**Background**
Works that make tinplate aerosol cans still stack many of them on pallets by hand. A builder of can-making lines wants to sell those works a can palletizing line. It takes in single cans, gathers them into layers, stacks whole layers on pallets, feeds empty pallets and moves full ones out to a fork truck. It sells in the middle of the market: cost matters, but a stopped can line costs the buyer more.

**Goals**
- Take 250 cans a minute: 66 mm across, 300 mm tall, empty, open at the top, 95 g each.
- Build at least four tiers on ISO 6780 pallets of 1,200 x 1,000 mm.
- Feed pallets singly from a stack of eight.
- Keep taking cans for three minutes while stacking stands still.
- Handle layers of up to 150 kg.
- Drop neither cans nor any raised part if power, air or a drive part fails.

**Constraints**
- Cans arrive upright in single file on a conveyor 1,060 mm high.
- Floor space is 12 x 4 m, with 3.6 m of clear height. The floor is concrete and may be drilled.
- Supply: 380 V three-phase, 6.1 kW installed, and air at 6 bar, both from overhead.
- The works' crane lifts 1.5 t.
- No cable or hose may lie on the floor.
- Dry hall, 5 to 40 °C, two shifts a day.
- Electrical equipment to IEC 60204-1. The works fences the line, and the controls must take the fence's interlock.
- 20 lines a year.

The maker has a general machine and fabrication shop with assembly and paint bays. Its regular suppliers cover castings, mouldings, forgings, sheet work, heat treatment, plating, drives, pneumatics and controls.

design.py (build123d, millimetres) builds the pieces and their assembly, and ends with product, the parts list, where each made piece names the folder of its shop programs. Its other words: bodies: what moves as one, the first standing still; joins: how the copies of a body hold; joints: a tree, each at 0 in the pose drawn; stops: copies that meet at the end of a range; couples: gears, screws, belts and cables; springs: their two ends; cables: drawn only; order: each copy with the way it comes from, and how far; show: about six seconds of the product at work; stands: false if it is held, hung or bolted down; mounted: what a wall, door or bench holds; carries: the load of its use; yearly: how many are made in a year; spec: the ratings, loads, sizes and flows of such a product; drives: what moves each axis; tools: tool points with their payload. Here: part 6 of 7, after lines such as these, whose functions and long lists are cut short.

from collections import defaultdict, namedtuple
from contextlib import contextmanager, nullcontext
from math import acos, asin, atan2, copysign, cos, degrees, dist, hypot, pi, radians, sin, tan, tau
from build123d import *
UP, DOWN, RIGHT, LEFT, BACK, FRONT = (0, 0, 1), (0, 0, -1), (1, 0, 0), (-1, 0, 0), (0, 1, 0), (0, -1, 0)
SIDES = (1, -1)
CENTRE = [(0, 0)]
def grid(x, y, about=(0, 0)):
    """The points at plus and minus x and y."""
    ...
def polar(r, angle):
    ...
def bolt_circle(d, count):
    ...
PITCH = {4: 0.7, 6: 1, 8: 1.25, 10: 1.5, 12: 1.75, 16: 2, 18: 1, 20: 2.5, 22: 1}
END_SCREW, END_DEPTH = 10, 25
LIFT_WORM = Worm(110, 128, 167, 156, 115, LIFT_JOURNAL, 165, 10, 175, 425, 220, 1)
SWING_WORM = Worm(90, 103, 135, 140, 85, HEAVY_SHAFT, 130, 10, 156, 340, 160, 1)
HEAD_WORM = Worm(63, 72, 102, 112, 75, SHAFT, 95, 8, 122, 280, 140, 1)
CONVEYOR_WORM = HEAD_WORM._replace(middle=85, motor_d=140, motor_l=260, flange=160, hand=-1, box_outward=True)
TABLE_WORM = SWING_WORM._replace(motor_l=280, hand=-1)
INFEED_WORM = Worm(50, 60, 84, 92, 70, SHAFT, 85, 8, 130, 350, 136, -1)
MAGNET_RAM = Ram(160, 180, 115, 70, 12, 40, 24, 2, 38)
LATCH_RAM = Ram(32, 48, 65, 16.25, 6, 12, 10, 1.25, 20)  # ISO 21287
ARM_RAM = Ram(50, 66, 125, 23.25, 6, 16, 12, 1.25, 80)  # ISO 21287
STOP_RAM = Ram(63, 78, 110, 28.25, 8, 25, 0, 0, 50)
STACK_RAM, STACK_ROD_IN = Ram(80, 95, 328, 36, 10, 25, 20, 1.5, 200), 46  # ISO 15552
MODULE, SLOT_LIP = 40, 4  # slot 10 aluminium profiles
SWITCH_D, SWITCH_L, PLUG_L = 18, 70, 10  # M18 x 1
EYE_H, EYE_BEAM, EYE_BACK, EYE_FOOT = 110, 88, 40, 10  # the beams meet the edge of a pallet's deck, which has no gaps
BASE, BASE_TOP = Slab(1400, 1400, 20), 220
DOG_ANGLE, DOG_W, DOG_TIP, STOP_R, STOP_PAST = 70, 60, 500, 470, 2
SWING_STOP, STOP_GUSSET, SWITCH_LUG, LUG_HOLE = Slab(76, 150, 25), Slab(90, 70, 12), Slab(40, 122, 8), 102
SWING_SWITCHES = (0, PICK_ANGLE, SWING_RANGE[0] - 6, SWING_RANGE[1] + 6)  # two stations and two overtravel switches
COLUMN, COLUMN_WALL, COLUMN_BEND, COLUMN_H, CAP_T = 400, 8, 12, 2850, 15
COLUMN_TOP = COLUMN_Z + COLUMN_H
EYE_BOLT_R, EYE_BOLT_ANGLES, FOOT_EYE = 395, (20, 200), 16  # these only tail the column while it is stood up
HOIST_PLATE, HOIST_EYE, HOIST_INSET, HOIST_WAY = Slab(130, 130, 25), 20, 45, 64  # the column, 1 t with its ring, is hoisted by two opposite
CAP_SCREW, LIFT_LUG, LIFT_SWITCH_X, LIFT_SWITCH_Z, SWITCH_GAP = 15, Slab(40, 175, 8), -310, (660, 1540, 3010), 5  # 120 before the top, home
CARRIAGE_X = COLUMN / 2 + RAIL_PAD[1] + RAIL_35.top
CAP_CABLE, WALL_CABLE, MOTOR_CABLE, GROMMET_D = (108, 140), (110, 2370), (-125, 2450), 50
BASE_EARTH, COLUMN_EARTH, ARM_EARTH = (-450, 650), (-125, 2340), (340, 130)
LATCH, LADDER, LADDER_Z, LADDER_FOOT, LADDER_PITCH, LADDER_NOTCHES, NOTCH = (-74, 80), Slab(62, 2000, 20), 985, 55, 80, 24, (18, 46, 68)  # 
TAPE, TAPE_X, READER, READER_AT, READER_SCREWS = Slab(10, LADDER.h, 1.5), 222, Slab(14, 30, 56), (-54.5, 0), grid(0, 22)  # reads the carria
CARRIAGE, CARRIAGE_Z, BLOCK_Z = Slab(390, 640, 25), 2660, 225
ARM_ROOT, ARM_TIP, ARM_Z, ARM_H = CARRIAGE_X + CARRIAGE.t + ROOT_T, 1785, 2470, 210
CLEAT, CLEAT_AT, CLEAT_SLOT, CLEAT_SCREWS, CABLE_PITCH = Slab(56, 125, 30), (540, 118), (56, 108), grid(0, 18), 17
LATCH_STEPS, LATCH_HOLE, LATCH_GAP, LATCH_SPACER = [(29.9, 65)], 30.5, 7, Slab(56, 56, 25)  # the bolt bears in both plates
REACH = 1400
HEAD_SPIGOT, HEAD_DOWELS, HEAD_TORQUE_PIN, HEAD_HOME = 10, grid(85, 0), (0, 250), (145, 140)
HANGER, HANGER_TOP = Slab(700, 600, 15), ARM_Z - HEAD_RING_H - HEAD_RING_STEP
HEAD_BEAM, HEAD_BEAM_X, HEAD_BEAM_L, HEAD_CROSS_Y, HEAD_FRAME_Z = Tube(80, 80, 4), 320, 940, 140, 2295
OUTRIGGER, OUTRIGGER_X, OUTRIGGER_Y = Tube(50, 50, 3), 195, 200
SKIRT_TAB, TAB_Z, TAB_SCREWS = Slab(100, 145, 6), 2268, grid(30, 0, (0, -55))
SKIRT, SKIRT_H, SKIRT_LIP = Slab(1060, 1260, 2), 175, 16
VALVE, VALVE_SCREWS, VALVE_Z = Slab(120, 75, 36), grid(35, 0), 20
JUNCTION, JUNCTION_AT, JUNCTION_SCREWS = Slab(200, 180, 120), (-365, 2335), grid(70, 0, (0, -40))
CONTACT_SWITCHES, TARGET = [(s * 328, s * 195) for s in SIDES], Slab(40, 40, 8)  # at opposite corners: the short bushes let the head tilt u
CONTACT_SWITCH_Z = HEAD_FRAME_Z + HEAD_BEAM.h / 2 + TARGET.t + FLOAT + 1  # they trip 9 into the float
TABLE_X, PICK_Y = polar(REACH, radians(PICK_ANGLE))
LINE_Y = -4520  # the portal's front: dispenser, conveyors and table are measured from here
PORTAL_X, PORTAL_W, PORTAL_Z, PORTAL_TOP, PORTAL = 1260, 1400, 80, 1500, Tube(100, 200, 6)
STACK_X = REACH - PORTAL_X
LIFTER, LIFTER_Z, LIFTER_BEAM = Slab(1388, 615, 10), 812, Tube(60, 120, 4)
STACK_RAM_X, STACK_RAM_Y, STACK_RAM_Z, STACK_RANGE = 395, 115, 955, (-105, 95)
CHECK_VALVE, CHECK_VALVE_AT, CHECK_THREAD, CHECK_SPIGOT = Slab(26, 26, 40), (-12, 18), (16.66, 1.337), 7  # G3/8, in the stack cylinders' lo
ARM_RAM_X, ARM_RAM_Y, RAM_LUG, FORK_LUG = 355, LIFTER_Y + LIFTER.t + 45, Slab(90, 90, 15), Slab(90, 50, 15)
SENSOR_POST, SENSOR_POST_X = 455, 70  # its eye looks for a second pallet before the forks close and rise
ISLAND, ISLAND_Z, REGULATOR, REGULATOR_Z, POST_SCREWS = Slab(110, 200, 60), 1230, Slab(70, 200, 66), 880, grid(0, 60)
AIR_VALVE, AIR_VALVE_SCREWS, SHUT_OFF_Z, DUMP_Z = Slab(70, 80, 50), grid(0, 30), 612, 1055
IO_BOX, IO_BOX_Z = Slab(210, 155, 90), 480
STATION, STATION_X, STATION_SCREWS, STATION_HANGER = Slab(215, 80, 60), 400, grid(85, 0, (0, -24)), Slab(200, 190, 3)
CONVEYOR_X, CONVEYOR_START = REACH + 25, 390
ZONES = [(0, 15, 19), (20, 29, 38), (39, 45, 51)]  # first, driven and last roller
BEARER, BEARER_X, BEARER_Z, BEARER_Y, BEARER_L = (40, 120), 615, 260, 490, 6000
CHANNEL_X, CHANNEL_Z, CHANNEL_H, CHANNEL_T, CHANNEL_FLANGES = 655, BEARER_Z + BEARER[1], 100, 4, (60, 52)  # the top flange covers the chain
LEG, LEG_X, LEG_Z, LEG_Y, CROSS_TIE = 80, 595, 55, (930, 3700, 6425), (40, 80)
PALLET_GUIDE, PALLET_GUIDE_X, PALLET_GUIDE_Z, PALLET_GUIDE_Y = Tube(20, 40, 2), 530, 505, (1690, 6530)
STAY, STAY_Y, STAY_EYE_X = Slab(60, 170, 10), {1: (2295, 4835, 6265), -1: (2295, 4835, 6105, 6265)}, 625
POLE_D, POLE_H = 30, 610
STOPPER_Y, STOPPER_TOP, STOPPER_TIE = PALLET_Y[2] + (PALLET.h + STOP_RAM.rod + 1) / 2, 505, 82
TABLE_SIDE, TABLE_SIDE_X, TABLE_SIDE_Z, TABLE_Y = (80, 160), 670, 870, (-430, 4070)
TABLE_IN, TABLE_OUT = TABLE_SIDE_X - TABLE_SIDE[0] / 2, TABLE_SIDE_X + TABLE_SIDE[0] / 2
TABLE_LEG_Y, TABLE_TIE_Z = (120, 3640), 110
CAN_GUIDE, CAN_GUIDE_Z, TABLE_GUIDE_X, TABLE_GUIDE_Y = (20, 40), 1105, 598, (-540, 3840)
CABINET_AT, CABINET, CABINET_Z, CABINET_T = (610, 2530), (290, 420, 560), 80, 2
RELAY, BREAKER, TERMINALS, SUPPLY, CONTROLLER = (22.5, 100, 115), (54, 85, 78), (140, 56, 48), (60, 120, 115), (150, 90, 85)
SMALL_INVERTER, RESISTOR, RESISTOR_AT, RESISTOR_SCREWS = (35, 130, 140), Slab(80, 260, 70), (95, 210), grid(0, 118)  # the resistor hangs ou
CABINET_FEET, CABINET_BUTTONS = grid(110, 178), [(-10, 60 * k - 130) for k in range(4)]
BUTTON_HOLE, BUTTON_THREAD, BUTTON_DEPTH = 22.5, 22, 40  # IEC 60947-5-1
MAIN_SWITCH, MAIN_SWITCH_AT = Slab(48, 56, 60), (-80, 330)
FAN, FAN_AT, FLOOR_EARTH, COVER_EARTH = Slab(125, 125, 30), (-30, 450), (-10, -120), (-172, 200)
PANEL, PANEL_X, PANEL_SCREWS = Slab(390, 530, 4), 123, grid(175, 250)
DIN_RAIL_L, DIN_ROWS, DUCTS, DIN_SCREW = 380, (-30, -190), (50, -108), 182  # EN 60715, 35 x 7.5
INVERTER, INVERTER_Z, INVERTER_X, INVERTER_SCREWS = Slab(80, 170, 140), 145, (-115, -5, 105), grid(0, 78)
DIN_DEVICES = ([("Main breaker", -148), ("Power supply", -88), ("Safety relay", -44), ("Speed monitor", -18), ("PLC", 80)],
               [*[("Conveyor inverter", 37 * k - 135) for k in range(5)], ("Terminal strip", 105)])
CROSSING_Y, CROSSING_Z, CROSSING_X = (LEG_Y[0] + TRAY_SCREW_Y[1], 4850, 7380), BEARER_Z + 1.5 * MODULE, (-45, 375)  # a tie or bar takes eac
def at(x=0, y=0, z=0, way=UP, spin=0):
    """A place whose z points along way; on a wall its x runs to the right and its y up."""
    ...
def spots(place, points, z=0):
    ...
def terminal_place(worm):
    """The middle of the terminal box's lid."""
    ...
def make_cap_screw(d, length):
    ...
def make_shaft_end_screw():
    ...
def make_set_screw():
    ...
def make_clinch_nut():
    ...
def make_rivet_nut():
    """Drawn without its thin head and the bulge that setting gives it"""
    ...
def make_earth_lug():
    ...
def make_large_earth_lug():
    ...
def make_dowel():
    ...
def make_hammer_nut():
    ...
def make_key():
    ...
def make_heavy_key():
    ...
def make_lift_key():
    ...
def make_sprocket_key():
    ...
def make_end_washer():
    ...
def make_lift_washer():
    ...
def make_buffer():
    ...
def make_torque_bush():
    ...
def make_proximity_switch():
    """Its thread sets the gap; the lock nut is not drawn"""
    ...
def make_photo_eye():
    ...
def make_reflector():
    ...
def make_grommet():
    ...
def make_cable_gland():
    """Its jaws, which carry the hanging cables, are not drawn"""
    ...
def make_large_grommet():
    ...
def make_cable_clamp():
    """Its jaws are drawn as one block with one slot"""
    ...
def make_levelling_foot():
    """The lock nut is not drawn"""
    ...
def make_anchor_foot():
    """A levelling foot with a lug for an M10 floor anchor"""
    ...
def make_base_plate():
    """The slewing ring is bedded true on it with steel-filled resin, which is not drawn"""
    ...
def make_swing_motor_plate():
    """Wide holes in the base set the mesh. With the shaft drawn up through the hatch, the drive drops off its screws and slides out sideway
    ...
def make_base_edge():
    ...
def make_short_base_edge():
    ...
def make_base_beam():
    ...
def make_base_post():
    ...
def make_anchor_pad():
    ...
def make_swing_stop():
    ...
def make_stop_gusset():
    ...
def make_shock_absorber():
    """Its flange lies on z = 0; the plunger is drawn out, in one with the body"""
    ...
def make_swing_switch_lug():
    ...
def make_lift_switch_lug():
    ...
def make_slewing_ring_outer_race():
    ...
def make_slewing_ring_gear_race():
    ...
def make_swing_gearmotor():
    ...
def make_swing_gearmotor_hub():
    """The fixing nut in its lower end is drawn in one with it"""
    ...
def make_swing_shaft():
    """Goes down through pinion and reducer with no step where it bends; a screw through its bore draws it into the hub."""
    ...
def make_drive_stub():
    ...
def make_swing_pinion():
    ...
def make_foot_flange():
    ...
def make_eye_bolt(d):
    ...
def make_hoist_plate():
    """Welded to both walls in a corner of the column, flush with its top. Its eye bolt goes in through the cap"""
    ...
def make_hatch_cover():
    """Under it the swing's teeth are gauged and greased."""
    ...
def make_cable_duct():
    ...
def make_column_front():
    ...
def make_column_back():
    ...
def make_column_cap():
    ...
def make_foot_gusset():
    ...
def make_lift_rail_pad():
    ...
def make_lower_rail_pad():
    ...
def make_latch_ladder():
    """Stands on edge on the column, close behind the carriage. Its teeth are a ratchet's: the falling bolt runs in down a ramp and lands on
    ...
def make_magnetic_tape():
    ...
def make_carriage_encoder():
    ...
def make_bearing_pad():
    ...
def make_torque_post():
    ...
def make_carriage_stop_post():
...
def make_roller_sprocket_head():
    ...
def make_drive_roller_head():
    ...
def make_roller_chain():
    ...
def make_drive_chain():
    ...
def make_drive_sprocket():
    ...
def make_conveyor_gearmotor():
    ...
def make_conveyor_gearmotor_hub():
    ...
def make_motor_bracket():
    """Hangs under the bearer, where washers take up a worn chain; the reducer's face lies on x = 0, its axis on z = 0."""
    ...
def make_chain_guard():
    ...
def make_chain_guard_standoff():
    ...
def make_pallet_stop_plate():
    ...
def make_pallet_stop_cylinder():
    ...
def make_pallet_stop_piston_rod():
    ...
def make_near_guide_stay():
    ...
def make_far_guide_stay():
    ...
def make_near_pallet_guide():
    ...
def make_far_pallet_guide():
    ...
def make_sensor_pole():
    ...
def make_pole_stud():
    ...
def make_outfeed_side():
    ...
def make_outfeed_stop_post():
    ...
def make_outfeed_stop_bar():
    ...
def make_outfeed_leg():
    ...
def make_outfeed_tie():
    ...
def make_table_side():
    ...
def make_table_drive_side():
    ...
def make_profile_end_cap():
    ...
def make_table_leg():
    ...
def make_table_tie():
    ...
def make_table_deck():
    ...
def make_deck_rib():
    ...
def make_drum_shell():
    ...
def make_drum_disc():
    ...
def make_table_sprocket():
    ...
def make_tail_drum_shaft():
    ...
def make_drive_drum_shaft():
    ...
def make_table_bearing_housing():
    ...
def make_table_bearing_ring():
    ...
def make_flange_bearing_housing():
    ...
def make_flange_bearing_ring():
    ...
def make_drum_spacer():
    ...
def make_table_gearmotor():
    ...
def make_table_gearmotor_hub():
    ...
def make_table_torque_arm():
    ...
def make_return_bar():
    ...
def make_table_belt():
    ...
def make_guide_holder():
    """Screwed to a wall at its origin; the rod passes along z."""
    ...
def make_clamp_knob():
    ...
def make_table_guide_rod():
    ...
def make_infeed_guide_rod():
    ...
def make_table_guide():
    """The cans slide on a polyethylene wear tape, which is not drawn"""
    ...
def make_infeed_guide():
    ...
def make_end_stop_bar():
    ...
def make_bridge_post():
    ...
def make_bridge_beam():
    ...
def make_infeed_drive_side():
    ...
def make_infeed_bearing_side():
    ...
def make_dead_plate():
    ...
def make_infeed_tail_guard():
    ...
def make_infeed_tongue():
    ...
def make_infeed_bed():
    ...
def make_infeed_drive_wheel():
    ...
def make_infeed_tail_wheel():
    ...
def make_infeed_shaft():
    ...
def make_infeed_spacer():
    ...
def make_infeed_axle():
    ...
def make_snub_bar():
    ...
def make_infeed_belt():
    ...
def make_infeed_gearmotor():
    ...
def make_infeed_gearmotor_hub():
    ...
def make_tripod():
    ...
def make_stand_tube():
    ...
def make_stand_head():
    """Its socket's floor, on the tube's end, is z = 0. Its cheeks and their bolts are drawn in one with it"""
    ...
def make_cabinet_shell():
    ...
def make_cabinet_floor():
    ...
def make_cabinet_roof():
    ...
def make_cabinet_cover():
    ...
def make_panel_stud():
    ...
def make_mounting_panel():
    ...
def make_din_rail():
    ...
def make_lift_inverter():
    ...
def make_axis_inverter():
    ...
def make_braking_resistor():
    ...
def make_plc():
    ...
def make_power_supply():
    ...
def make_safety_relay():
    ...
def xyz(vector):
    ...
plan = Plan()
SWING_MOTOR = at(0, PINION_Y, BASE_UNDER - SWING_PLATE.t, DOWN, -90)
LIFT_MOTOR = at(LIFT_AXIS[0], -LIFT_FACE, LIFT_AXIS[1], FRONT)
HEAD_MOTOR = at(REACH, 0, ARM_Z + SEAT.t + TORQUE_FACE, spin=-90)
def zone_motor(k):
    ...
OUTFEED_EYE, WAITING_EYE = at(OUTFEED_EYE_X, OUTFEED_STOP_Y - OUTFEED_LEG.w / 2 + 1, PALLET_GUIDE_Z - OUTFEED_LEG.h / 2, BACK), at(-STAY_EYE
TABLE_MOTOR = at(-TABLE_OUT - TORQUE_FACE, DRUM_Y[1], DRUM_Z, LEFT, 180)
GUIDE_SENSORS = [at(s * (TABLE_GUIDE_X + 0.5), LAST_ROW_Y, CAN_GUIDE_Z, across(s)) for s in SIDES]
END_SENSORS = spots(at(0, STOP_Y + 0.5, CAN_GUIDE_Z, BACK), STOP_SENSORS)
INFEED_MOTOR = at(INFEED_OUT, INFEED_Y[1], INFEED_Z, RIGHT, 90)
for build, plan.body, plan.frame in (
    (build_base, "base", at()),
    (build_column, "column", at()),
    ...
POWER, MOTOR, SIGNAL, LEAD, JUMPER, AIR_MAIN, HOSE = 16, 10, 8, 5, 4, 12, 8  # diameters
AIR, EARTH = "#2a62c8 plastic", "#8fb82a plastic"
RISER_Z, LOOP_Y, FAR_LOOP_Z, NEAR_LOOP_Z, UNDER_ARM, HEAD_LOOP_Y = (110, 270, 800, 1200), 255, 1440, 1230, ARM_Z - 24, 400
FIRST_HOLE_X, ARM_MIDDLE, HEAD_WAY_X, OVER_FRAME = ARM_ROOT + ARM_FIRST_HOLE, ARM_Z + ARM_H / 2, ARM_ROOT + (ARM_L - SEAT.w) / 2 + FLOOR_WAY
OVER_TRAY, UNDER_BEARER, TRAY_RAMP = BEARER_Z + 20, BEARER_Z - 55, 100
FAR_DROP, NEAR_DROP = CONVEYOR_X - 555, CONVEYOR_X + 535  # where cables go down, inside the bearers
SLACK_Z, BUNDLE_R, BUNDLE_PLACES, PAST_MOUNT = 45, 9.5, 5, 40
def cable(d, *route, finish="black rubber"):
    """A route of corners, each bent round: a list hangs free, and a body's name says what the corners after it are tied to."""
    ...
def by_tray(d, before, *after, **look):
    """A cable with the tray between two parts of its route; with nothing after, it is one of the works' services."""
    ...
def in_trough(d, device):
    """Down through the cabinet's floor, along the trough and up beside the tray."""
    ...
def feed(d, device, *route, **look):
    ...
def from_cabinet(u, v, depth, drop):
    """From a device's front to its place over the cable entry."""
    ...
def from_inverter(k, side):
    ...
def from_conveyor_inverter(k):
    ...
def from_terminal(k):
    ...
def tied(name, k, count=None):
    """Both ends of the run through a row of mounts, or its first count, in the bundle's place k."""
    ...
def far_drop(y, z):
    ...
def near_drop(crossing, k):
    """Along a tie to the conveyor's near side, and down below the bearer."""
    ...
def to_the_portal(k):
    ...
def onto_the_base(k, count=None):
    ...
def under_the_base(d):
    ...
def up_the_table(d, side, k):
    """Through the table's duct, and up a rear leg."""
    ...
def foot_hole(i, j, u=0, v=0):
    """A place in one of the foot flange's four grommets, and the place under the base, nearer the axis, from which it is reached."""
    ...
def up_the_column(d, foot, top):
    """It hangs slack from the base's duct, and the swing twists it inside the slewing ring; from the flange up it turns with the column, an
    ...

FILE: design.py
def wire_robot():
    x, y, z = (SWING_MOTOR * terminal_place(SWING_WORM)).position
    for d, side, k in ((MOTOR, 0, 0), (SIGNAL, 20, 2)):
        run = tied("under the base", k)
        feed(d, from_inverter(1, side), *under_the_base(d), *run, (x - side, run[1][1], z), (x - side, y, z))
    x, y, _ = (LIFT_MOTOR * terminal_place(LIFT_WORM) * Pos(0, 0, -22)).position
    for d, side, foot in ((POWER, 0, foot_hole(-1, -1, -8)), (SIGNAL, 18, foot_hole(-1, -1, 8))):
        z, top = MOTOR_CABLE[1] + 8 - side, (MOTOR_CABLE[0], -110 - side)
        feed(d, from_inverter(0, side), *up_the_column(d, foot, top), (*top, z), (top[0], -LOOP_Y - 10, z), (x, -LOOP_Y - 10, z), (x, y + 0.3 * LIFT_WORM.motor_d, z))

    def far_loop(d, k, foot, top):
        """Over the cap, down the far side and up into the arm."""
        fall, rise, over, low = 195 + 12 * k, FIRST_HOLE_X - 15 - 12 * k, COLUMN_TOP + 70, FAR_LOOP_Z + CABLE_PITCH * k
        return (*up_the_column(d, foot, top), (*top, over), (fall, LOOP_Y, over), [(fall, LOOP_Y, low), (rise, LOOP_Y, low)],
                "carriage", (rise, LOOP_Y, ARM_MIDDLE - CABLE_PITCH * k), (rise, CLEAT_AT[1], ARM_MIDDLE - CABLE_PITCH * k))

    x, (u, v) = (HEAD_MOTOR * terminal_place(HEAD_WORM)).position.X - 0.17 * HEAD_WORM.motor_l, CAP_CABLE
    box_x, box_y = REACH - HEAD_BEAM_X - (HEAD_BEAM.w + JUNCTION.t) / 2, JUNCTION_AT[0] + JUNCTION.w / 2
    feed(POWER, from_inverter(2, 0), *far_loop(POWER, 0, foot_hole(1, 1, -9), (u - 11, v + 3)), (x, CLEAT_AT[1], ARM_MIDDLE))
    feed(SIGNAL, from_inverter(2, 20), *far_loop(SIGNAL, 1, foot_hole(1, 1, 0, 13), (u - 2, v - 13)), (x, CLEAT_AT[1], ARM_MIDDLE - CABLE_PITCH))
    way = HEAD_WAY_X - 25
    feed(POWER, from_terminal(0), *far_loop(POWER, 2, foot_hole(1, 1, 9), (u + 7, v + 3)), (way - 190, CLEAT_AT[1], ARM_MIDDLE - 2 * CABLE_PITCH), (way, -25, ARM_MIDDLE), (way, -25, UNDER_ARM),
          [(way, HEAD_LOOP_Y, UNDER_ARM), (box_x - 35, HEAD_LOOP_Y, OVER_FRAME + 30)], "head", (box_x - 35, box_y, OVER_FRAME))  # the loop is the slack for the head's turn

    latch_x, latch_y, latch_z = ARM_ROOT + LATCH_SPACER.t + LATCH_RAM.length, LATCH[0], CARRIAGE_Z + LATCH[1]

    def to_the_latch(side, z):
        return (FIRST_HOLE_X, latch_y + side, z), (FIRST_HOLE_X, latch_y + side, latch_z), (latch_x, latch_y + side, latch_z)

    feed(LEAD, from_terminal(1), *far_loop(LEAD, -1, foot_hole(-1, 1, 0, 10), (u - 2, v + 15)), *to_the_latch(7, ARM_MIDDLE + CABLE_PITCH))
    cable(LEAD, "carriage", (FIRST_HOLE_X + 60, -CLEAT_AT[1], ARM_MIDDLE), *to_the_latch(-7, ARM_MIDDLE), finish=AIR)  # its push-in tee is not drawn

    x, y, top = PORTAL_X + PORTAL_W / 2 + 34, LINE_Y + PORTAL.h / 2, (WALL_CABLE[0], -120)
    valve_x, valve_y, port_z = REACH + OUTRIGGER_X, -SKIRT.h / 2 - SKIRT_TAB.t - VALVE.t / 2, TAB_Z + VALVE_Z + VALVE.h / 2 + 14
    run = to_the_portal(1)[::-1]
    by_tray(AIR_MAIN, ((x, y + AIR_VALVE.w / 2, DUMP_Z), (x, y + 78, DUMP_Z), (x, y + 48, 615), (x, y + 190, 615), (x, y + 190, run[0][2]), *run), *up_the_column(AIR_MAIN, foot_hole(1, -1), top),
            (*top, WALL_CABLE[1]), (top[0], -LOOP_Y, WALL_CABLE[1]), [(top[0], -LOOP_Y, NEAR_LOOP_Z), (FIRST_HOLE_X, -LOOP_Y, NEAR_LOOP_Z)],
            "carriage", (FIRST_HOLE_X, -LOOP_Y, ARM_MIDDLE), (FIRST_HOLE_X, -CLEAT_AT[1], ARM_MIDDLE), (HEAD_WAY_X - 130, -CLEAT_AT[1], ARM_MIDDLE), (HEAD_WAY_X, -30, ARM_MIDDLE),
            (HEAD_WAY_X, -30, UNDER_ARM), [(HEAD_WAY_X, HEAD_LOOP_Y + 40, UNDER_ARM), (box_x - 10, HEAD_LOOP_Y + 40, OVER_FRAME + 25)],
            "head", (box_x - 10, -40, OVER_FRAME + 25), (valve_x - 30, valve_y, OVER_FRAME + 25), (valve_x - 30, valve_y, port_z))
    for port, y, z in ((0, -30, OVER_FRAME - 8), (30, 30, HEAD_FRAME_Z - 15)):
        over = [(valve_x + port, y, OVER_FRAME + 8)] if port else []
        cable(HOSE, "head", (valve_x + port, valve_y, port_z), (valve_x + port, valve_y, OVER_FRAME + 8), *over, (valve_x + port, y, z), (REACH + MAGNET_RAM.side / 2, y, z), finish=AIR)
    z, end = TAB_Z + VALVE_Z, box_y - JUNCTION.w
    cable(LEAD, "head", (box_x, end, OVER_FRAME), (box_x, end - 90, OVER_FRAME), (valve_x - 100, end - 90, OVER_FRAME), (valve_x - 100, valve_y, z), (valve_x - VALVE.w / 2, valve_y, z))
    cable(LEAD, "head", (box_x + JUNCTION.t / 2, box_y - 70, OVER_FRAME), (REACH, box_y - 70, OVER_FRAME), (REACH, -MAGNET_RAM.side / 2, OVER_FRAME))
    z, low = CONTACT_SWITCH_Z + SWITCH_L + PLUG_L, OVER_FRAME + 40
    for (u, y), ends in zip(CONTACT_SWITCHES, ([(REACH + 385, box_y - 70, low), (box_x + JUNCTION.t / 2, box_y - 70, low)], [(REACH - 385, box_y, low)])):
        cable(LEAD, "hanger", (REACH + u, y, z), (REACH + u, y, z + 18), (ends[0][0], y, z + 18), "head", (ends[0][0], y, low), *ends)
    (u, y), box = HEAD_HOME, (HEAD_MOTOR * terminal_place(HEAD_WORM)).position.X + 0.17 * HEAD_WORM.motor_l
    cable(LEAD, "carriage", (REACH + u, y, HANGER_TOP + TARGET.t + SWITCH_GAP + SWITCH_L + PLUG_L), (REACH + u, y, ARM_MIDDLE), (box, y, ARM_MIDDLE))
    (u, v), (y, z) = CAP_CABLE, (READER_AT[0], CARRIAGE_Z + READER_AT[1])
    feed(LEAD, from_cabinet(DIN_DEVICES[0][3][1], DIN_ROWS[0], RELAY[2], 0), *far_loop(LEAD, -2, foot_hole(-1, 1, 0, -10), (u + 8, v - 14)), (FIRST_HOLE_X - 30, y, z), (CARRIAGE_X, y, z))

    y = CARRIAGE.w / 2 + SWITCH_GAP + SWITCH_L + PLUG_L
    for k, z in enumerate(LIFT_SWITCH_Z):
        foot, top = foot_hole(-1, 1, 7 * k - 7), (WALL_CABLE[0] + 8 * k - 8, 90)
        feed(LEAD, from_terminal(k + 2), *up_the_column(LEAD, foot, top), (*top, WALL_CABLE[1]), (top[0], y + 25, WALL_CABLE[1]), (top[0], y + 25, z), (LIFT_SWITCH_X, y + 25, z), (LIFT_SWITCH_X, y, z))
    for k, (angle, tail, mounts) in enumerate(zip(SWING_SWITCHES, (25, 25, 100, 100), (2, 0, 0, 4))):
        plug, out = (polar(DOG_TIP + SWITCH_GAP + SWITCH_L + PLUG_L + more, radians(DOG_ANGLE + angle)) for more in (0, tail))
        low, z = BASE_TOP + LEAD, BASE_TOP + LUG_HOLE
        run = onto_the_base(k, mounts) if mounts else far_drop(out[1] + 200, low)
        corner = [(out[0], run[-1][1], low)] if out[0] < 0 else []  # round the far lifting hole
        feed(LEAD, from_terminal(k + 5), *run, *corner, (*out, low), (*out, z), (*plug, z))


SWITCH_BACK = (CABINET_AT[0] + MAIN_SWITCH_AT[0], CABINET_AT[1] - CABINET[1] / 2 + CABINET_T + MAIN_SWITCH.t, CABINET_Z + MAIN_SWITCH_AT[1])


def wire_line():
    x, y, z = SWITCH_BACK
    feed(POWER, ((x - 8, y, z), (x - 8, y + 60, z)))  # from the works' mains
    for k, zone in enumerate(ZONES):
        x, y, z = (at(CONVEYOR_X, LINE_Y) * zone_motor(zone[1]) * terminal_place(CONVEYOR_WORM) * Pos(0, 0, -16)).position
        feed(MOTOR, from_conveyor_inverter(4 - k), *near_drop(CROSSING_Y[k], 2), (x, y, UNDER_BEARER), (x, y, z + 0.3 * CONVEYOR_WORM.motor_d))
    x, y, z = (at(TABLE_X, LINE_Y) * TABLE_MOTOR * terminal_place(TABLE_WORM)).position
    run = up_the_table(MOTOR, -1, 3)
    feed(MOTOR, from_conveyor_inverter(0), *run, (x, run[-1][1], z), (x, y, z))
    x, y, z = (at(TABLE_X, LINE_Y) * INFEED_MOTOR * terminal_place(INFEED_WORM)).position
    foot, leg = TABLE_X - TABLE_IN + 60, tied("front leg", 4)
    feed(MOTOR, from_conveyor_inverter(1), *up_the_table(MOTOR, -1, 2), *tied("table side", 4), *leg, (foot, leg[1][1] + MODULE, SLACK_Z),
         [(foot, LINE_Y + 40, SLACK_Z), (x - 220, y + 200, 380), (x, y, z - 150)], (x, y, z))

    for k, sensor in enumerate(GUIDE_SENSORS + END_SENSORS):
        plug, out = (tuple((at(TABLE_X, LINE_Y) * sensor * Pos(0, 0, SWITCH_L + PLUG_L + more)).position) for more in (0, 20))
        side, y, under = copysign(1, sensor.position.X), LINE_Y + TABLE_LEG_Y[1] - 140 + 4 * k, TABLE_SIDE_Z - 10
        inside, outside = (TABLE_X + side * x for x in (TABLE_IN - 6, TABLE_OUT + 6))
        z = TABLE_SIDE_Z + TABLE_SIDE[1] + 10 if k < 2 else CAN_GUIDE_Z + 40
        feed(LEAD, from_terminal(k + 13), *up_the_table(LEAD, side, k // 2), (inside, y, under), (outside, y, under), (outside, y, z), *([(out[0], y - 50, z)] if k < 2 else []), (*out[:2], z), out, plug)
    for k, back in enumerate((WAITING_EYE * at(EYE_BACK, 0, EYE_H - 40, RIGHT), OUTFEED_EYE * at(z=SWITCH_L + PLUG_L))):
        plug, out = (tuple((at(CONVEYOR_X, LINE_Y) * back * Pos(0, 0, more)).position) for more in (0, 20))
        run = [(*out[:2], OVER_TRAY)] if k else [*far_drop(out[1], UNDER_BEARER), (*out[:2], UNDER_BEARER)]
        feed(LEAD, from_terminal(k + 17), *run, out, plug)
    x, z = CONVEYOR_X + STAY_EYE_X + EYE_BACK, PALLET_GUIDE_Z + EYE_H - 40
    for k, (y, crossing) in enumerate(zip(STAY_Y[1][1:], (CROSSING_Y[1], LEG_Y[2]))):
        y = LINE_Y + y
        feed(LEAD, from_terminal(k + 9), *near_drop(crossing, 0), (NEAR_DROP, y, UNDER_BEARER), (x + 18, y, UNDER_BEARER), (x + 18, y, z), (x, y, z))
    x, y, z = CONVEYOR_X - STAY_EYE_X - EYE_BACK, LINE_Y + STAY_Y[-1][2], z + POLE_H
    feed(SIGNAL, from_terminal(11), *far_drop(y, UNDER_BEARER), (x - 20, y, UNDER_BEARER),
         [(x - 20, y, CHANNEL_Z + 70), (x - 150, y - 80, CHANNEL_Z + 240), (x - 32, y, z - 250)], (x - 32, y, z), (x, y, z))


def wire_dispenser():
    def here(*corners):
        return [(PORTAL_X + x, LINE_Y + y, *z) for x, y, *z in corners]

    face, y, under = PORTAL_W / 2, PORTAL.h / 2, IO_BOX_Z - IO_BOX.h / 2
    shut_off, regulator, dump, island = [(z - size.h / 2, z + size.h / 2) for z, size in ((SHUT_OFF_Z, AIR_VALVE), (REGULATOR_Z, REGULATOR), (DUMP_Z, AIR_VALVE), (ISLAND_Z, ISLAND))]
    feed(MOTOR, from_terminal(12), *to_the_portal(0), *here((face + 12, 230, OVER_TRAY), (face + 12, 120, PORTAL_Z), (face + 12, 40, 200), (face + 40, 40, under)))
    x, z = STATION_X + STATION.w / 2, PORTAL_TOP + 10
    feed(SIGNAL, from_cabinet(DIN_DEVICES[0][2][1], DIN_ROWS[0], RELAY[2], 0), *to_the_portal(2),
         *here((face + 8, 212, 250), (face - 8, 212, 400), (face - 8, 216, z), (x + 35, 216, z), (x + 35, -30, z), (x + 35, -30, z - 60), (x, -30, z - 60)))
    x, z, sill = SENSOR_POST_X + 17, PORTAL_Z + PORTAL.w + SENSOR_POST + EYE_H - 40, PORTAL_Z + PORTAL.w + LEAD
    cable(LEAD, *here((x, y - 27, z), (x + 20, y - 27, z), (x + 20, y - 27, sill), (x + 20, 205, sill), (x + 20, 205, PORTAL_Z - 15), (face + 6, 160, PORTAL_Z - 15), (face + 6, 160, under)))
    cable(SIGNAL, *here((face + 12, y - 45, island[0]), (face + 12, y - 45, under + IO_BOX.h)))
    run = to_the_portal(4)[::-1]
    by_tray(AIR_MAIN, (*here((face + 20, y + AIR_VALVE.w / 2, 590), (face + 20, 320, 590), (face + 20, 320, run[0][2])), *run))  # from the works' air main
    for below, above in ((shut_off, regulator), (regulator, dump), (dump, island)):
        cable(AIR_MAIN, *here((face + 24, y, below[1]), (face + 24, y, above[0])), finish=AIR)
    cable(LEAD, *here((face + 30, y - AIR_VALVE.w / 2, DUMP_Z), (face + 30, y - 58, DUMP_Z), (face + 30, y - 58, under + IO_BOX.h)))

    x, y0, z, run = STACK_X - STOP_RAM.side / 2, y + 48, BEARER_Z + CROSS_TIE[1] - 10, to_the_portal(3)[::-1]
    by_tray(HOSE, (*here((face + 12, y0, island[0]), (face + 12, y0, 635), (face + 12, 350, 635), (face + 12, 350, run[0][2])), *run), *here((x, STOPPER_Y, z)), finish=AIR)

    stack = [("base", s * STACK_RAM_X + side, STACK_RAM_Y + STACK_RAM.side / 2 + out, STACK_RAM_Z + z) for s in SIDES for side, z, out in ((*CHECK_VALVE_AT, CHECK_VALVE.t), (12, STACK_RAM.length - 18, 0))]
    forks = [("lifter", STACK_X + s * (ARM_RAM_X - z), ARM_RAM_Y + ARM_RAM.side / 2, LIFTER_Z) for s in SIDES for z in (10, ARM_RAM.length - 10)]
    for row, (ports, lane) in enumerate(((stack, 235), (forks, 372))):
        body, x, *rest = ports[1]
        for k, (body, x, port_y, z) in enumerate(ports + [(body, x + 20, *rest)]):  # four hoses, and the lead of the reed switches
            start, high = ISLAND_Z + 60 - 13 * (5 * row + k), PORTAL_TOP - 90 + 8 * (5 * row + k)
            cable(HOSE if k < 4 else LEAD, *here((face + 12, y + ISLAND.w / 2, start), (face + 12, 235, start), (face - 60 - 9 * k, 235, start + 40), (face - 60 - 9 * k, 235, high), (x, 235, high), *([(x, lane, high)] if row else [])),
                  *([here((x - copysign(230, x - STACK_X), lane, high - 60), (x - copysign(230, x - STACK_X), lane, z + 150))] if row else []),  # slack for the stack lift
                  body, *here((x, lane, z), (x, port_y, z)), finish=AIR if k < 4 else "black rubber")


def wire_cabinet():
    def on_panel(*corners):
        return [(CABINET_AT[0] + PANEL_X - PANEL.t - depth, CABINET_AT[1] - u, CABINET_Z + CABINET[2] / 2 + v) for u, v, depth in corners]

    def jumper(a, b, duct, depth):
        """Between two devices (u, v, height), through the gap between their rows."""
        (u, start), (to, end) = [(u, v + copysign(h / 2, duct - v)) for u, v, h in (a, b)]
        cable(JUMPER, *on_panel((u, start, depth), (u, duct, depth), (to, duct, depth), (to, end, depth)))

    breaker, supply, relay, monitor, plc = [(u, DIN_ROWS[0], size[1]) for (_, u), size in zip(DIN_DEVICES[0], (BREAKER, SUPPLY, RELAY, RELAY, CONTROLLER))]
    *conveyors, terminals = [(u, DIN_ROWS[1], size[1]) for (_, u), size in zip(DIN_DEVICES[1], [SMALL_INVERTER] * 5 + [TERMINALS])]
    drives = [(u + 28, INVERTER_Z, INVERTER.h - 28) for u in INVERTER_X]
    for a, others, depth in ((breaker, drives + [supply], 50), (relay, drives[::2], 60), (plc, drives[:2], 55), (drives[1], drives[2:], 70), (monitor, drives[:1], 70)):
        for b in others:
            jumper(a, b, DUCTS[0], depth)
    for a, b in [(breaker, conveyors[1]), *zip(conveyors, conveyors[1:]), (supply, relay), (relay, plc), (relay, conveyors[0]), (plc, conveyors[-1]), (supply, terminals), ((plc[0] + 60, *plc[1:]), terminals),
                 ((relay[0] - 4, *relay[1:]), monitor), (relay, (terminals[0] - 40, *terminals[1:])), (monitor, (terminals[0] - 55, *terminals[1:]))]:
        jumper(a, b, DUCTS[1], 28)
    for k, (x, y) in enumerate(CABINET_BUTTONS, 1):
        depth, v = PANEL_X - PANEL.t - x, CABINET[2] / 2 + CABINET_T - BUTTON_DEPTH
        u, front = (relay[0], RELAY[2]) if k == len(CABINET_BUTTONS) else (-y, CONTROLLER[2])
        cable(JUMPER, *on_panel((-y, v, depth), (-y, v - 16, depth), (-y, v - 16, depth + 32), (u, DIN_ROWS[0] + 15, depth + 32), (u, DIN_ROWS[0] + 15, front)))
    x, y, z = SWITCH_BACK
    cable(MOTOR, (x + 14, y, z), (x + 14, CABINET_AT[1] - breaker[0], z), *on_panel((breaker[0], breaker[1], BREAKER[2] + 50), (breaker[0], breaker[1], BREAKER[2])))
    u, v, depth = FAN.t / 2 - CABINET[1] / 2, FAN_AT[1] - (FAN.h + CABINET[2]) / 2, PANEL_X - PANEL.t - FAN_AT[0]
    cable(JUMPER, *on_panel((u, v, depth), (u, supply[1], depth), (supply[0], supply[1], depth), (supply[0], supply[1], SUPPLY[2])))
    feed(SIGNAL, from_cabinet(relay[0] + 5, relay[1] - 15, RELAY[2], 10))  # to the gate switch and light curtain of the works' fence
    x, y = CABINET_AT[0] + RESISTOR_AT[0] - 28, CABINET_AT[1] + (CABINET[1] + RESISTOR.t) / 2
    run, back, z = in_trough(SIGNAL, from_inverter(0, -18))[:3], CABINET_AT[0] + CABINET[0] / 2 + 20, CABINET_Z + RESISTOR_AT[1] - RESISTOR.h / 2
    cable(SIGNAL, *run, (back, *run[-1][1:]), (back, run[-1][1], z - 50), (back, y, z - 50), (x, y, z - 50), (x, y, z))


def wire_earths():
    def earth(name, k, *route):
        feed(JUMPER, from_terminal(k + 0.5), *route, *plan.earths[name][::-1], finish=EARTH)

    out = {name: points[1] for name, points in plan.earths.items()}
    earth("base", 0, *onto_the_base(4))
    foot, top, z = foot_hole(-1, -1, 0, -13), (MOTOR_CABLE[0] + 13, -140), MOTOR_CABLE[1] - 6
    earth("column", 1, *up_the_column(JUMPER, foot, top), (*top, z), (top[0], -COLUMN / 2 - 25, z))
    box = (HEAD_MOTOR * terminal_place(HEAD_WORM)).position.X - 0.17 * HEAD_WORM.motor_l, ARM_EARTH[1], ARM_MIDDLE - 32
    cable(JUMPER, "carriage", box, (box[0] - 30, *box[1:]), *plan.earths["arm"][::-1], finish=EARTH)  # from the earth core of the head motor's cable
    (x, y, z), run = out["table"], up_the_table(JUMPER, 1, 0)[:-2]
    earth("table", 2, *run, (run[-1][0], y + 12, z - 30))
    _, y, z = out["conveyor"]
    earth("conveyor", 3, *far_drop(y + 50, z - 30))
    x, y, _ = out["outfeed"]
    earth("outfeed", 4, *far_drop(y, UNDER_BEARER), (x - 20, y, UNDER_BEARER))
    inside = from_terminal(11.5)
    cable(JUMPER, *inside, (*out["cabinet"][:2], out["cabinet"][2] + 40), *plan.earths["cabinet"][::-1], finish=EARTH)
    x, y, z = out["cover"]
    cable(JUMPER, *from_terminal(12.5), [(x + 110, y, z - 110), (x, y, z - 110)], plan.earths["cover"][0], finish=EARTH)


def wire_pilots():
    """Air on its way to the stack cylinders' upper ports opens their check valves; the push-in tees are not drawn"""
    y = LINE_Y + STACK_RAM_Y + (STACK_RAM.side + CHECK_VALVE.t) / 2
    low, high = STACK_RAM_Z + CHECK_VALVE_AT[1] + CHECK_VALVE.h / 2, STACK_RAM_Z + STACK_RAM.length - 18
    for s in SIDES:
        start, end = (PORTAL_X + s * STACK_RAM_X + side for side in (12, CHECK_VALVE_AT[0]))
        cable(LEAD, (start, y, high), (start, y, high - 60), (end, y, low + 60), (end, y, low), finish=AIR)


wire_robot()
wire_line()
wire_dispenser()
wire_cabinet()
wire_earths()
wire_pilots()


# ======== Materials, finishes and what is bought
STEEL, SHEET, C45, SHAFTING, STAINLESS = "mild steel S235", "steel DC01", "steel C45", "hardened shaft steel", "stainless steel 304"
EXTRUSION, ALLOY = "aluminium 6063-T6", "aluminium A380"  # the extrusions come anodised
BLUE, ORANGE, YELLOW, CREAM, BEIGE = "#14218f paint", "#dc4418 paint", "#fadc28 paint", "#e2dbc0 paint", "#b4afa0 paint"
DARK, BLACK, GREY, SILVER, PALE = "#55565c paint", "#1a1a1c paint", "#8a8b88 paint", "#a9aaa8 paint", "#d9d9dc paint"
MOTOR_BLUE, MOTOR_GREY, CAN_RED, TINPLATE = "#24406e paint", "#77787a paint", "#a81c12 paint", "#e4e2e2 paint"
ZINC, INOX, ANODISED, GREEN, BLACK_PLASTIC = "zinc steel", "stainless steel", "aluminium", "#6fa08c paint", "black plastic"
CAN_GRAMS = 95

SLEWING_RING = "four-point ball slewing ring 860 x 618 x 92, sealed, internal gear module 6, 105 teeth"
SWING_DRIVE = "geared motor 160 N m, worm size 90, service factor 2.3, 40:1, 0.75 kW 1400 rpm 380 V, with encoder and spring brake 5 N m"
LIFT_DRIVE = "geared motor 355 N m, worm size 110, 30:1, 2.2 kW 1400 rpm 380 V, with encoder and spring brake 30 N m"
HEAD_DRIVE = "geared motor 87 N m, worm size 63 with a slip clutch in its wheel, 100:1, 0.25 kW 1400 rpm 380 V, with absolute encoder and spring brake 2 N m"
CONVEYOR_DRIVE = "geared motor 105 N m, worm size 63, 40:1, 0.55 kW 1400 rpm 380 V"
TABLE_DRIVE = "geared motor 258 N m, worm size 90, 80:1, 0.75 kW 1400 rpm 380 V"
INFEED_DRIVE = "geared motor 55 N m, worm size 50, 30:1, 0.37 kW 1400 rpm 380 V"
LIFT_GUIDE, SMALL_GUIDE = "profile rail guide HGH35CA, size 35", "profile rail guide HGH25CA, size 25"
SQUARE_UNIT, OVAL_UNIT, TABLE_UNIT = "flange ball bearing unit UCF212 for M16 screws", "flange ball bearing unit UFL005", "flange ball bearing unit UFL007"
TOP_BEARING = "sealed ball bearing 6208, 40 x 80 x 18"
HEAD_BEARING = "four-point ball slewing ring 140 x 300 x 36, sealed"
LATCH_CYLINDER = "compact air cylinder, 32 mm bore, 20 stroke, spring extended, 6 bar, with solenoid valve, quick exhaust and reed switch"
MAGNET_CYLINDER = "compact air cylinder, 160 mm bore, 38 stroke, 6 bar, with two reed switches"
STACK_CYLINDER = "air cylinder ISO 15552, 80 mm bore, 200 stroke, 6 bar, with rear clevis and reed switches"
STOP_CYLINDER = "stopper air cylinder, 63 mm bore, 50 stroke, long 25 mm rod, spring extended, 6 bar"
FORK_CYLINDER = "compact air cylinder, 50 mm bore, 80 stroke, 6 bar, with reed switches"


def made(folder, material, finish, threads=()):
    return {"folder": folder, "material": material, "finish": finish, **({"threads": threads} if threads else {})}


def bought(name, material, finish, grams, threads=()):
    return {"bought": name, "material": material, "finish": finish, "grams": grams, **({"threads": threads} if threads else {})}


def prop(*what, **more):
    return {**bought(*what), "prop": True, **more}


def tapped(place, points, d, depth, pitch=None):
    return [{"male": False, "d": d, "pitch": pitch or PITCH[d], "from": xyz(a.position), "to": xyz(b.position)} for a, b in zip(spots(place, points), spots(place, points, -depth))]


def stud(d, z0, z1, pitch=None):
    return [{"male": True, "d": d, "pitch": pitch or PITCH[d], "from": [0, 0, z0], "to": [0, 0, z1]}]


def face_threads(worm):
    return tapped(at(way=DOWN), bolt_circle(worm.pcd, 4), worm.screw, 20)


def block_threads(guide):
    return tapped(at(z=guide.top), grid(guide.holes, guide.holes), guide.screw, guide.depth)


def set_thread(bore, z):
    return tapped(at(0, bore / 2 + 8, z, BACK), CENTRE, 6, 8)


def copies(piece, shape):
    return [place * shape for place in plan.places[piece]]


if __name__ == "__main__":
    assembly = Compound(children=[
        *copies("Shaft end screw, thread lock", make_shaft_end_screw()),  # Shaft end screw, thread lock
        *copies("Draw screw, thread lock", make_cap_screw(END_SCREW, 240)),  # Draw screw, thread lock
        *copies("Set screw", make_set_screw()),  # Set screw
        *copies("Clinch nut", make_clinch_nut()),  # Clinch nut
        *copies("Rivet nut", make_rivet_nut()),  # Rivet nut
        *copies("Earth lug", make_earth_lug()),  # Earth lug
        *copies("Large earth lug", make_large_earth_lug()),  # Large earth lug
        *copies("Dowel", make_dowel()),  # Dowel
        *copies("Hammer nut", make_hammer_nut()),  # Hammer nut
        *copies("Key", make_key()),  # Key
        *copies("Heavy key", make_heavy_key()),  # Heavy key
        *copies("Lift key", make_lift_key()),  # Lift key
        *copies("Sprocket key", make_sprocket_key()),  # Sprocket key
        *copies("End washer", make_end_washer()),  # End washer
        *copies("Lift washer", make_lift_washer()),  # Lift washer
        *copies("Buffer", make_buffer()),  # Buffer
        *copies("Torque bush", make_torque_bush()),  # Torque bush
        *copies("Shock absorber", make_shock_absorber()),  # Shock absorber
        *copies("Proximity switch", make_proximity_switch()),  # Proximity switch
        *copies("Row sensor", make_proximity_switch()),  # Row sensor
        *copies("Photo eye", make_photo_eye()),  # Photo eye
        *copies("Diffuse eye", make_photo_eye()),  # Diffuse eye
        *copies("Outfeed eye", make_proximity_switch()),  # Outfeed eye
        *copies("Reflector", make_reflector()),  # Reflector
        *copies("Grommet", make_grommet()),  # Grommet
        *copies("Cable gland", make_cable_gland()),  # Cable gland
        *copies("Large grommet", make_large_grommet()),  # Large grommet
        *copies("Cable clamp", make_cable_clamp()),  # Cable clamp
        *copies("Levelling foot", make_levelling_foot()),  # Levelling foot
        *copies("Anchor foot", make_anchor_foot()),  # Anchor foot
        *copies("Base plate", make_base_plate()),  # Base plate
        *copies("Swing motor plate", make_swing_motor_plate()),  # Swing motor plate
        *copies("Base edge", make_base_edge()),  # Base edge
        *copies("Short base edge", make_short_base_edge()),  # Short base edge
        *copies("Base beam", make_base_beam()),  # Base beam
        *copies("Base post", make_base_post()),  # Base post
        *copies("Anchor pad", make_anchor_pad()),  # Anchor pad
        *copies("Swing stop", make_swing_stop()),  # Swing stop
        *copies("Stop gusset", make_stop_gusset()),  # Stop gusset
        *copies("Swing switch lug", make_swing_switch_lug()),  # Swing switch lug
        *copies("Lift switch lug", make_lift_switch_lug()),  # Lift switch lug
        *copies("Slewing ring outer race", make_slewing_ring_outer_race()),  # Slewing ring outer race
        *copies("Slewing ring gear race", make_slewing_ring_gear_race()),  # Slewing ring gear race
        *copies("Swing gearmotor", make_swing_gearmotor()),  # Swing gearmotor
        *copies("Swing gearmotor hub", make_swing_gearmotor_hub()),  # Swing gearmotor hub
        *copies("Swing shaft", make_swing_shaft()),  # Swing shaft
        *copies("Drive stub", make_drive_stub()),  # Drive stub
        *copies("Swing pinion", make_swing_pinion()),  # Swing pinion
        *copies("Foot flange", make_foot_flange()),  # Foot flange
        *copies("Hatch cover", make_hatch_cover()),  # Hatch cover
        *copies("Eye bolt", make_eye_bolt(FOOT_EYE)),  # Eye bolt
        *copies("Hoist eye bolt", make_eye_bolt(HOIST_EYE)),  # Hoist eye bolt
        *copies("Hoist plate", make_hoist_plate()),  # Hoist plate
        *copies("Cable duct", make_cable_duct()),  # Cable duct
        *copies("Column front", make_column_front()),  # Column front
        *copies("Column back", make_column_back()),  # Column back
        *copies("Column cap", make_column_cap()),  # Column cap
        *copies("Foot gusset", make_foot_gusset()),  # Foot gusset
        *copies("Lift rail pad", make_lift_rail_pad()),  # Lift rail pad
        *copies("Lower rail pad", make_lower_rail_pad()),  # Lower rail pad
        *copies("Latch ladder", make_latch_ladder()),  # Latch ladder
        *copies("Magnetic tape", make_magnetic_tape()),  # Magnetic tape
        *copies("Carriage encoder", make_carriage_encoder()),  # Carriage encoder
        *copies("Bearing pad", make_bearing_pad()),  # Bearing pad
        *copies("Torque post", make_torque_post()),  # Torque post
        *copies("Carriage stop post", make_carriage_stop_post()),  # Carriage stop post

        *copies("Weight stop post", make_weight_stop_post()),  # Weight stop post
        *copies("Lift rail", make_lift_rail()),  # Lift rail
        *copies("Lift block", make_lift_block()),  # Lift block
        *copies("Top idler sprocket", make_top_idler_sprocket()),  # Top idler sprocket
        *copies("Top idler bearing outer ring", make_top_idler_bearing_outer_ring()),  # Top idler bearing outer ring
        *copies("Top idler bearing inner ring", make_top_idler_bearing_inner_ring()),  # Top idler bearing inner ring
        *copies("Top idler axle", make_top_idler_axle()),  # Top idler axle
        *copies("Top idler sleeve", make_top_idler_sleeve()),  # Top idler sleeve
        *copies("Top idler spacer", make_top_idler_spacer()),  # Top idler spacer
        *copies("Foot idler sprocket", make_foot_idler_sprocket()),  # Foot idler sprocket
        *copies("Foot idler bearing outer ring", make_foot_idler_bearing_outer_ring()),  # Foot idler bearing outer ring
        *copies("Foot idler bearing inner ring", make_foot_idler_bearing_inner_ring()),  # Foot idler bearing inner ring
        *copies("Foot idler axle", make_foot_idler_axle()),  # Foot idler axle
        *copies("Foot idler sleeve", make_foot_idler_sleeve()),  # Foot idler sleeve
        *copies("Foot idler spacer", make_foot_idler_spacer()),  # Foot idler spacer
        *copies("Chain take-up plate", make_chain_take_up_plate()),  # Chain take-up plate
        *copies("Idler guard", make_idler_guard()),  # Idler guard
        *copies("Idler guard standoff", make_idler_guard_standoff()),  # Idler guard standoff
        *copies("Lift sprocket", make_lift_sprocket()),  # Lift sprocket
        *copies("Lift shaft", make_lift_shaft()),  # Lift shaft
        *copies("Lift shaft spacer", make_lift_shaft_spacer()),  # Lift shaft spacer
        *copies("Lift bearing housing", make_lift_bearing_housing()),  # Lift bearing housing
        *copies("Lift bearing ring", make_lift_bearing_ring()),  # Lift bearing ring
        *copies("Torque arm", make_torque_arm()),  # Torque arm
        *copies("Lift gearmotor", make_lift_gearmotor()),  # Lift gearmotor
        *copies("Lift gearmotor hub", make_lift_gearmotor_hub()),  # Lift gearmotor hub
        *copies("Lift chain", make_lift_chain()),  # Lift chain
        *copies("Carriage plate", make_carriage_plate()),  # Carriage plate
        *copies("Chain anchor", make_chain_anchor()),  # Chain anchor
        *copies("Chain keeper", make_chain_keeper()),  # Chain keeper
        *copies("Counterweight slab", make_counterweight_slab()),  # Counterweight slab
        *copies("Arm root plate", make_arm_root_plate()),  # Arm root plate
        *copies("Arm web", make_arm_web()),  # Arm web
        *copies("Arm top", make_arm_top()),  # Arm top
        *copies("Arm floor", make_arm_floor()),  # Arm floor
        *copies("Head seat", make_head_seat()),  # Head seat
        *copies("Arm gusset", make_arm_gusset()),  # Arm gusset
        *copies("Arm tip bar", make_arm_tip_bar()),  # Arm tip bar
        *copies("Arm end cover", make_arm_end_cover()),  # Arm end cover
        *copies("Fall latch spacer", make_fall_latch_spacer()),  # Fall latch spacer
        *copies("Fall latch cylinder", make_fall_latch_cylinder()),  # Fall latch cylinder
        *copies("Fall latch piston rod", make_fall_latch_piston_rod()),  # Fall latch piston rod
        *copies("Fall latch bolt", make_fall_latch_bolt()),  # Fall latch bolt
        *copies("Head gearmotor", make_head_gearmotor()),  # Head gearmotor
        *copies("Head gearmotor hub", make_head_gearmotor_hub()),  # Head gearmotor hub
        *copies("Head torque arm", make_head_torque_arm()),  # Head torque arm
        *copies("Head shaft", make_head_shaft()),  # Head shaft
        *copies("Head bearing outer race", make_head_bearing_outer_race()),  # Head bearing outer race
        *copies("Head bearing inner race", make_head_bearing_inner_race()),  # Head bearing inner race
        *copies("Hanger plate", make_hanger_plate()),  # Hanger plate
        *copies("Guide bush", make_guide_bush()),  # Guide bush
        *copies("Float rod", make_float_rod()),  # Float rod
        *copies("Tie rod", make_tie_rod()),  # Tie rod
        *copies("Float spring", make_float_spring()),  # Float spring
        *copies("Rod pad", make_rod_pad()),  # Rod pad
        *copies("Portal foot pad", make_rod_pad()),  # Portal foot pad
        *copies("Cabinet foot pad", make_rod_pad()),  # Cabinet foot pad
        *copies("Outfeed foot pad", make_rod_pad()),  # Outfeed foot pad
        *copies("Head beam", make_head_beam()),  # Head beam
        *copies("Head beam cap", make_head_beam_cap()),  # Head beam cap
        *copies("Switch target", make_switch_target()),  # Switch target
        *copies("Head cross beam", make_head_cross_beam()),  # Head cross beam
        *copies("Long outrigger", make_long_outrigger()),  # Long outrigger
        *copies("Short outrigger", make_short_outrigger()),  # Short outrigger
        *copies("Skirt tab", make_skirt_tab()),  # Skirt tab
        *copies("Cylinder plate", make_cylinder_plate()),  # Cylinder plate
        *copies("Magnet cylinder", make_magnet_cylinder()),  # Magnet cylinder
        *copies("Magnet piston rod", make_magnet_piston_rod()),  # Magnet piston rod
        *copies("Magnet rod nut", make_magnet_rod_nut()),  # Magnet rod nut
        *copies("Magnet plate", make_magnet_plate()),  # Magnet plate
        *copies("Magnet rib", make_magnet_rib()),  # Magnet rib
        *copies("Magnet boss", make_magnet_boss()),  # Magnet boss
        *copies("Magnet rail", make_magnet_rail()),  # Magnet rail
        *copies("Stripper pan", make_stripper_pan()),  # Stripper pan
        *copies("Pan rib", make_pan_rib()),  # Pan rib
        *copies("Pan tie rib", make_pan_tie_rib()),  # Pan tie rib
        *copies("Skirt front", make_skirt_front()),  # Skirt front
        *copies("Skirt ledge", make_skirt_ledge()),  # Skirt ledge
        *copies("Skirt side", make_skirt_side()),  # Skirt side
        *copies("Head valve", make_head_valve()),  # Head valve
        *copies("Head junction box", make_head_junction_box()),  # Head junction box
        *copies("Left portal post", make_left_portal_post()),  # Left portal post
        *copies("Right portal post", make_right_portal_post()),  # Right portal post
        *copies("Portal beam", make_portal_beam()),  # Portal beam
        *copies("Portal sill", make_portal_sill()),  # Portal sill
        *copies("Portal runner", make_portal_runner()),  # Portal runner
        *copies("Runner tie", make_runner_tie()),  # Runner tie
        *copies("Runner cap", make_runner_cap()),  # Runner cap
        *copies("Clevis lug", make_clevis_lug()),  # Clevis lug
        *copies("Stack rail pad", make_stack_rail_pad()),  # Stack rail pad
        *copies("Stack rail", make_stack_rail()),  # Stack rail
        *copies("Fork rail", make_fork_rail()),  # Fork rail
        *copies("Dispenser block", make_dispenser_block()),  # Dispenser block
        *copies("Lifter plate", make_lifter_plate()),  # Lifter plate
        *copies("Lifter beam", make_lifter_beam()),  # Lifter beam
        *copies("Lifter end", make_lifter_end()),  # Lifter end
        *copies("Lifter shelf", make_lifter_shelf()),  # Lifter shelf
        *copies("Shelf gusset", make_shelf_gusset()),  # Shelf gusset
        *copies("Fork rail pad", make_fork_rail_pad()),  # Fork rail pad
        *copies("Cylinder lug", make_cylinder_lug()),  # Cylinder lug
        *copies("Fence top rail", make_fence_top_rail()),  # Fence top rail
        *copies("Fence rail", make_fence_rail()),  # Fence rail
        *copies("Back fence post", make_back_fence_post()),  # Back fence post
        *copies("Back fence stud", make_back_fence_stud()),  # Back fence stud
        *copies("Side fence post", make_side_fence_post()),  # Side fence post
        *copies("Fork plate", make_fork_plate()),  # Fork plate
        *copies("Fork arm", make_fork_arm()),  # Fork arm
        *copies("Fork cap", make_fork_cap()),  # Fork cap
        *copies("Fork tine", make_fork_tine()),  # Fork tine
        *copies("Fork lug", make_fork_lug()),  # Fork lug
        *copies("Fork cylinder", make_fork_cylinder()),  # Fork cylinder
        *copies("Fork piston rod", make_fork_piston_rod()),  # Fork piston rod
        *copies("Stack cylinder", make_stack_cylinder()),  # Stack cylinder
        *copies("Stack piston rod", make_stack_piston_rod()),  # Stack piston rod
        *copies("Check valve", make_check_valve()),  # Check valve
        *copies("Sensor post", make_sensor_post()),  # Sensor post
        *copies("Valve cover", make_valve_cover()),  # Valve cover
        *copies("Cover tab", make_cover_tab()),  # Cover tab
        *copies("Valve island", make_valve_island()),  # Valve island
        *copies("Air regulator", make_air_regulator()),  # Air regulator
        *copies("Shut-off valve", make_shut_off_valve()),  # Shut-off valve
        *copies("Dump valve", make_dump_valve()),  # Dump valve
        *copies("Remote IO box", make_remote_io_box()),  # Remote IO box
        *copies("Station hanger", make_station_hanger()),  # Station hanger
        *copies("Button station", make_button_station()),  # Button station
        *copies("Stop button", make_stop_button()),  # Stop button
        *copies("Corner bracket", make_corner_bracket()),  # Corner bracket
        *copies("Conveyor bearer", make_conveyor_bearer()),  # Conveyor bearer
        *copies("Conveyor leg", make_conveyor_leg()),  # Conveyor leg
        *copies("Conveyor tie", make_conveyor_tie()),  # Conveyor tie
        *copies("Roller channel", make_roller_channel()),  # Roller channel
        *copies("Outfeed channel", make_roller_channel()),  # Outfeed channel
        *copies("Sprocket cover", make_sprocket_cover()),  # Sprocket cover
        *copies("Roller tube", make_roller_tube()),  # Roller tube
        *copies("Drive roller tube", make_drive_roller_tube()),  # Drive roller tube
        *copies("Roller axle", make_roller_axle()),  # Roller axle
        *copies("Roller bearing cap", make_roller_bearing_cap()),  # Roller bearing cap
        *copies("Roller sprocket head", make_roller_sprocket_head()),  # Roller sprocket head
        *copies("Drive roller head", make_drive_roller_head()),  # Drive roller head
        *copies("Roller chain", make_roller_chain()),  # Roller chain
        *copies("Drive chain", make_drive_chain()),  # Drive chain
        *copies("Drive sprocket", make_drive_sprocket()),  # Drive sprocket
        *copies("Conveyor gearmotor", make_conveyor_gearmotor()),  # Conveyor gearmotor
        *copies("Table gearmotor", make_table_gearmotor()),  # Table gearmotor
        *copies("Conveyor gearmotor hub", make_conveyor_gearmotor_hub()),  # Conveyor gearmotor hub
        *copies("Table gearmotor hub", make_table_gearmotor_hub()),  # Table gearmotor hub
        *copies("Motor bracket", make_motor_bracket()),  # Motor bracket
        *copies("Chain guard", make_chain_guard()),  # Chain guard
        *copies("Chain guard standoff", make_chain_guard_standoff()),  # Chain guard standoff
        *copies("Pallet stop plate", make_pallet_stop_plate()),  # Pallet stop plate
        *copies("Pallet stop cylinder", make_pallet_stop_cylinder()),  # Pallet stop cylinder
        *copies("Pallet stop piston rod", make_pallet_stop_piston_rod()),  # Pallet stop piston rod
        *copies("Near guide stay", make_near_guide_stay()),  # Near guide stay
        *copies("Far guide stay", make_far_guide_stay()),  # Far guide stay
        *copies("Near pallet guide", make_near_pallet_guide()),  # Near pallet guide
        *copies("Far pallet guide", make_far_pallet_guide()),  # Far pallet guide
        *copies("Sensor pole", make_sensor_pole()),  # Sensor pole
        *copies("Pole stud", make_pole_stud()),  # Pole stud
        *copies("Outfeed side", make_outfeed_side()),  # Outfeed side
        *copies("Outfeed stop post", make_outfeed_stop_post()),  # Outfeed stop post
        *copies("Outfeed stop bar", make_outfeed_stop_bar()),  # Outfeed stop bar
        *copies("Outfeed leg", make_outfeed_leg()),  # Outfeed leg
        *copies("Outfeed tie", make_outfeed_tie()),  # Outfeed tie
        *copies("Table side", make_table_side()),  # Table side
        *copies("Table drive side", make_table_drive_side()),  # Table drive side
        *copies("Profile end cap", make_profile_end_cap()),  # Profile end cap
        *copies("Table leg", make_table_leg()),  # Table leg
        *copies("Table tie", make_table_tie()),  # Table tie
        *copies("Table deck", make_table_deck()),  # Table deck
        *copies("Deck rib", make_deck_rib()),  # Deck rib
        *copies("Drum shell", make_drum_shell()),  # Drum shell
        *copies("Drum disc", make_drum_disc()),  # Drum disc
        *copies("Table sprocket", make_table_sprocket()),  # Table sprocket
        *copies("Tail drum shaft", make_tail_drum_shaft()),  # Tail drum shaft
        *copies("Drive drum shaft", make_drive_drum_shaft()),  # Drive drum shaft
        *copies("Table bearing housing", make_table_bearing_housing()),  # Table bearing housing
        *copies("Table bearing ring", make_table_bearing_ring()),  # Table bearing ring
        *copies("Flange bearing housing", make_flange_bearing_housing()),  # Flange bearing housing
        *copies("Flange bearing ring", make_flange_bearing_ring()),  # Flange bearing ring
        *copies("Drum spacer", make_drum_spacer()),  # Drum spacer
        *copies("Table torque arm", make_table_torque_arm()),  # Table torque arm
        *copies("Return bar", make_return_bar()),  # Return bar
        *copies("Table belt", make_table_belt()),  # Table belt
        *copies("Guide holder", make_guide_holder()),  # Guide holder
        *copies("Clamp knob", make_clamp_knob()),  # Clamp knob
        *copies("Table guide rod", make_table_guide_rod()),  # Table guide rod
        *copies("Infeed guide rod", make_infeed_guide_rod()),  # Infeed guide rod
        *copies("Table guide", make_table_guide()),  # Table guide
        *copies("Infeed guide", make_infeed_guide()),  # Infeed guide
        *copies("End stop bar", make_end_stop_bar()),  # End stop bar
        *copies("Bridge post", make_bridge_post()),  # Bridge post
        *copies("Bridge beam", make_bridge_beam()),  # Bridge beam
        *copies("Infeed drive side", make_infeed_drive_side()),  # Infeed drive side
        *copies("Infeed bearing side", make_infeed_bearing_side()),  # Infeed bearing side
        *copies("Dead plate", make_dead_plate()),  # Dead plate
        *copies("Infeed tail guard", make_infeed_tail_guard()),  # Infeed tail guard
        *copies("Infeed tongue", make_infeed_tongue()),  # Infeed tongue
        *copies("Infeed bed", make_infeed_bed()),  # Infeed bed
        *copies("Infeed drive wheel", make_infeed_drive_wheel()),  # Infeed drive wheel
        *copies("Infeed tail wheel", make_infeed_tail_wheel()),  # Infeed tail wheel
        *copies("Infeed shaft", make_infeed_shaft()),  # Infeed shaft
        *copies("Infeed spacer", make_infeed_spacer()),  # Infeed spacer
        *copies("Infeed axle", make_infeed_axle()),  # Infeed axle
        *copies("Snub bar", make_snub_bar()),  # Snub bar
        *copies("Infeed belt", make_infeed_belt()),  # Infeed belt
        *copies("Infeed gearmotor", make_infeed_gearmotor()),  # Infeed gearmotor
        *copies("Infeed gearmotor hub", make_infeed_gearmotor_hub()),  # Infeed gearmotor hub
        *copies("Tripod", make_tripod()),  # Tripod
        *copies("Stand tube", make_stand_tube()),  # Stand tube
        *copies("Stand head", make_stand_head()),  # Stand head
        *copies("Cabinet shell", make_cabinet_shell()),  # Cabinet shell
        *copies("Cabinet floor", make_cabinet_floor()),  # Cabinet floor
        *copies("Cabinet roof", make_cabinet_roof()),  # Cabinet roof
        *copies("Cabinet cover", make_cabinet_cover()),  # Cabinet cover
        *copies("Panel stud", make_panel_stud()),  # Panel stud
        *copies("Mounting panel", make_mounting_panel()),  # Mounting panel
        *copies("DIN rail", make_din_rail()),  # DIN rail
        *copies("Lift inverter", make_lift_inverter()),  # Lift inverter
        *copies("Axis inverter", make_axis_inverter()),  # Axis inverter
        *copies("Braking resistor", make_braking_resistor()),  # Braking resistor
        *copies("PLC", make_plc()),  # PLC
        *copies("Power supply", make_power_supply()),  # Power supply
        *copies("Safety relay", make_safety_relay()),  # Safety relay
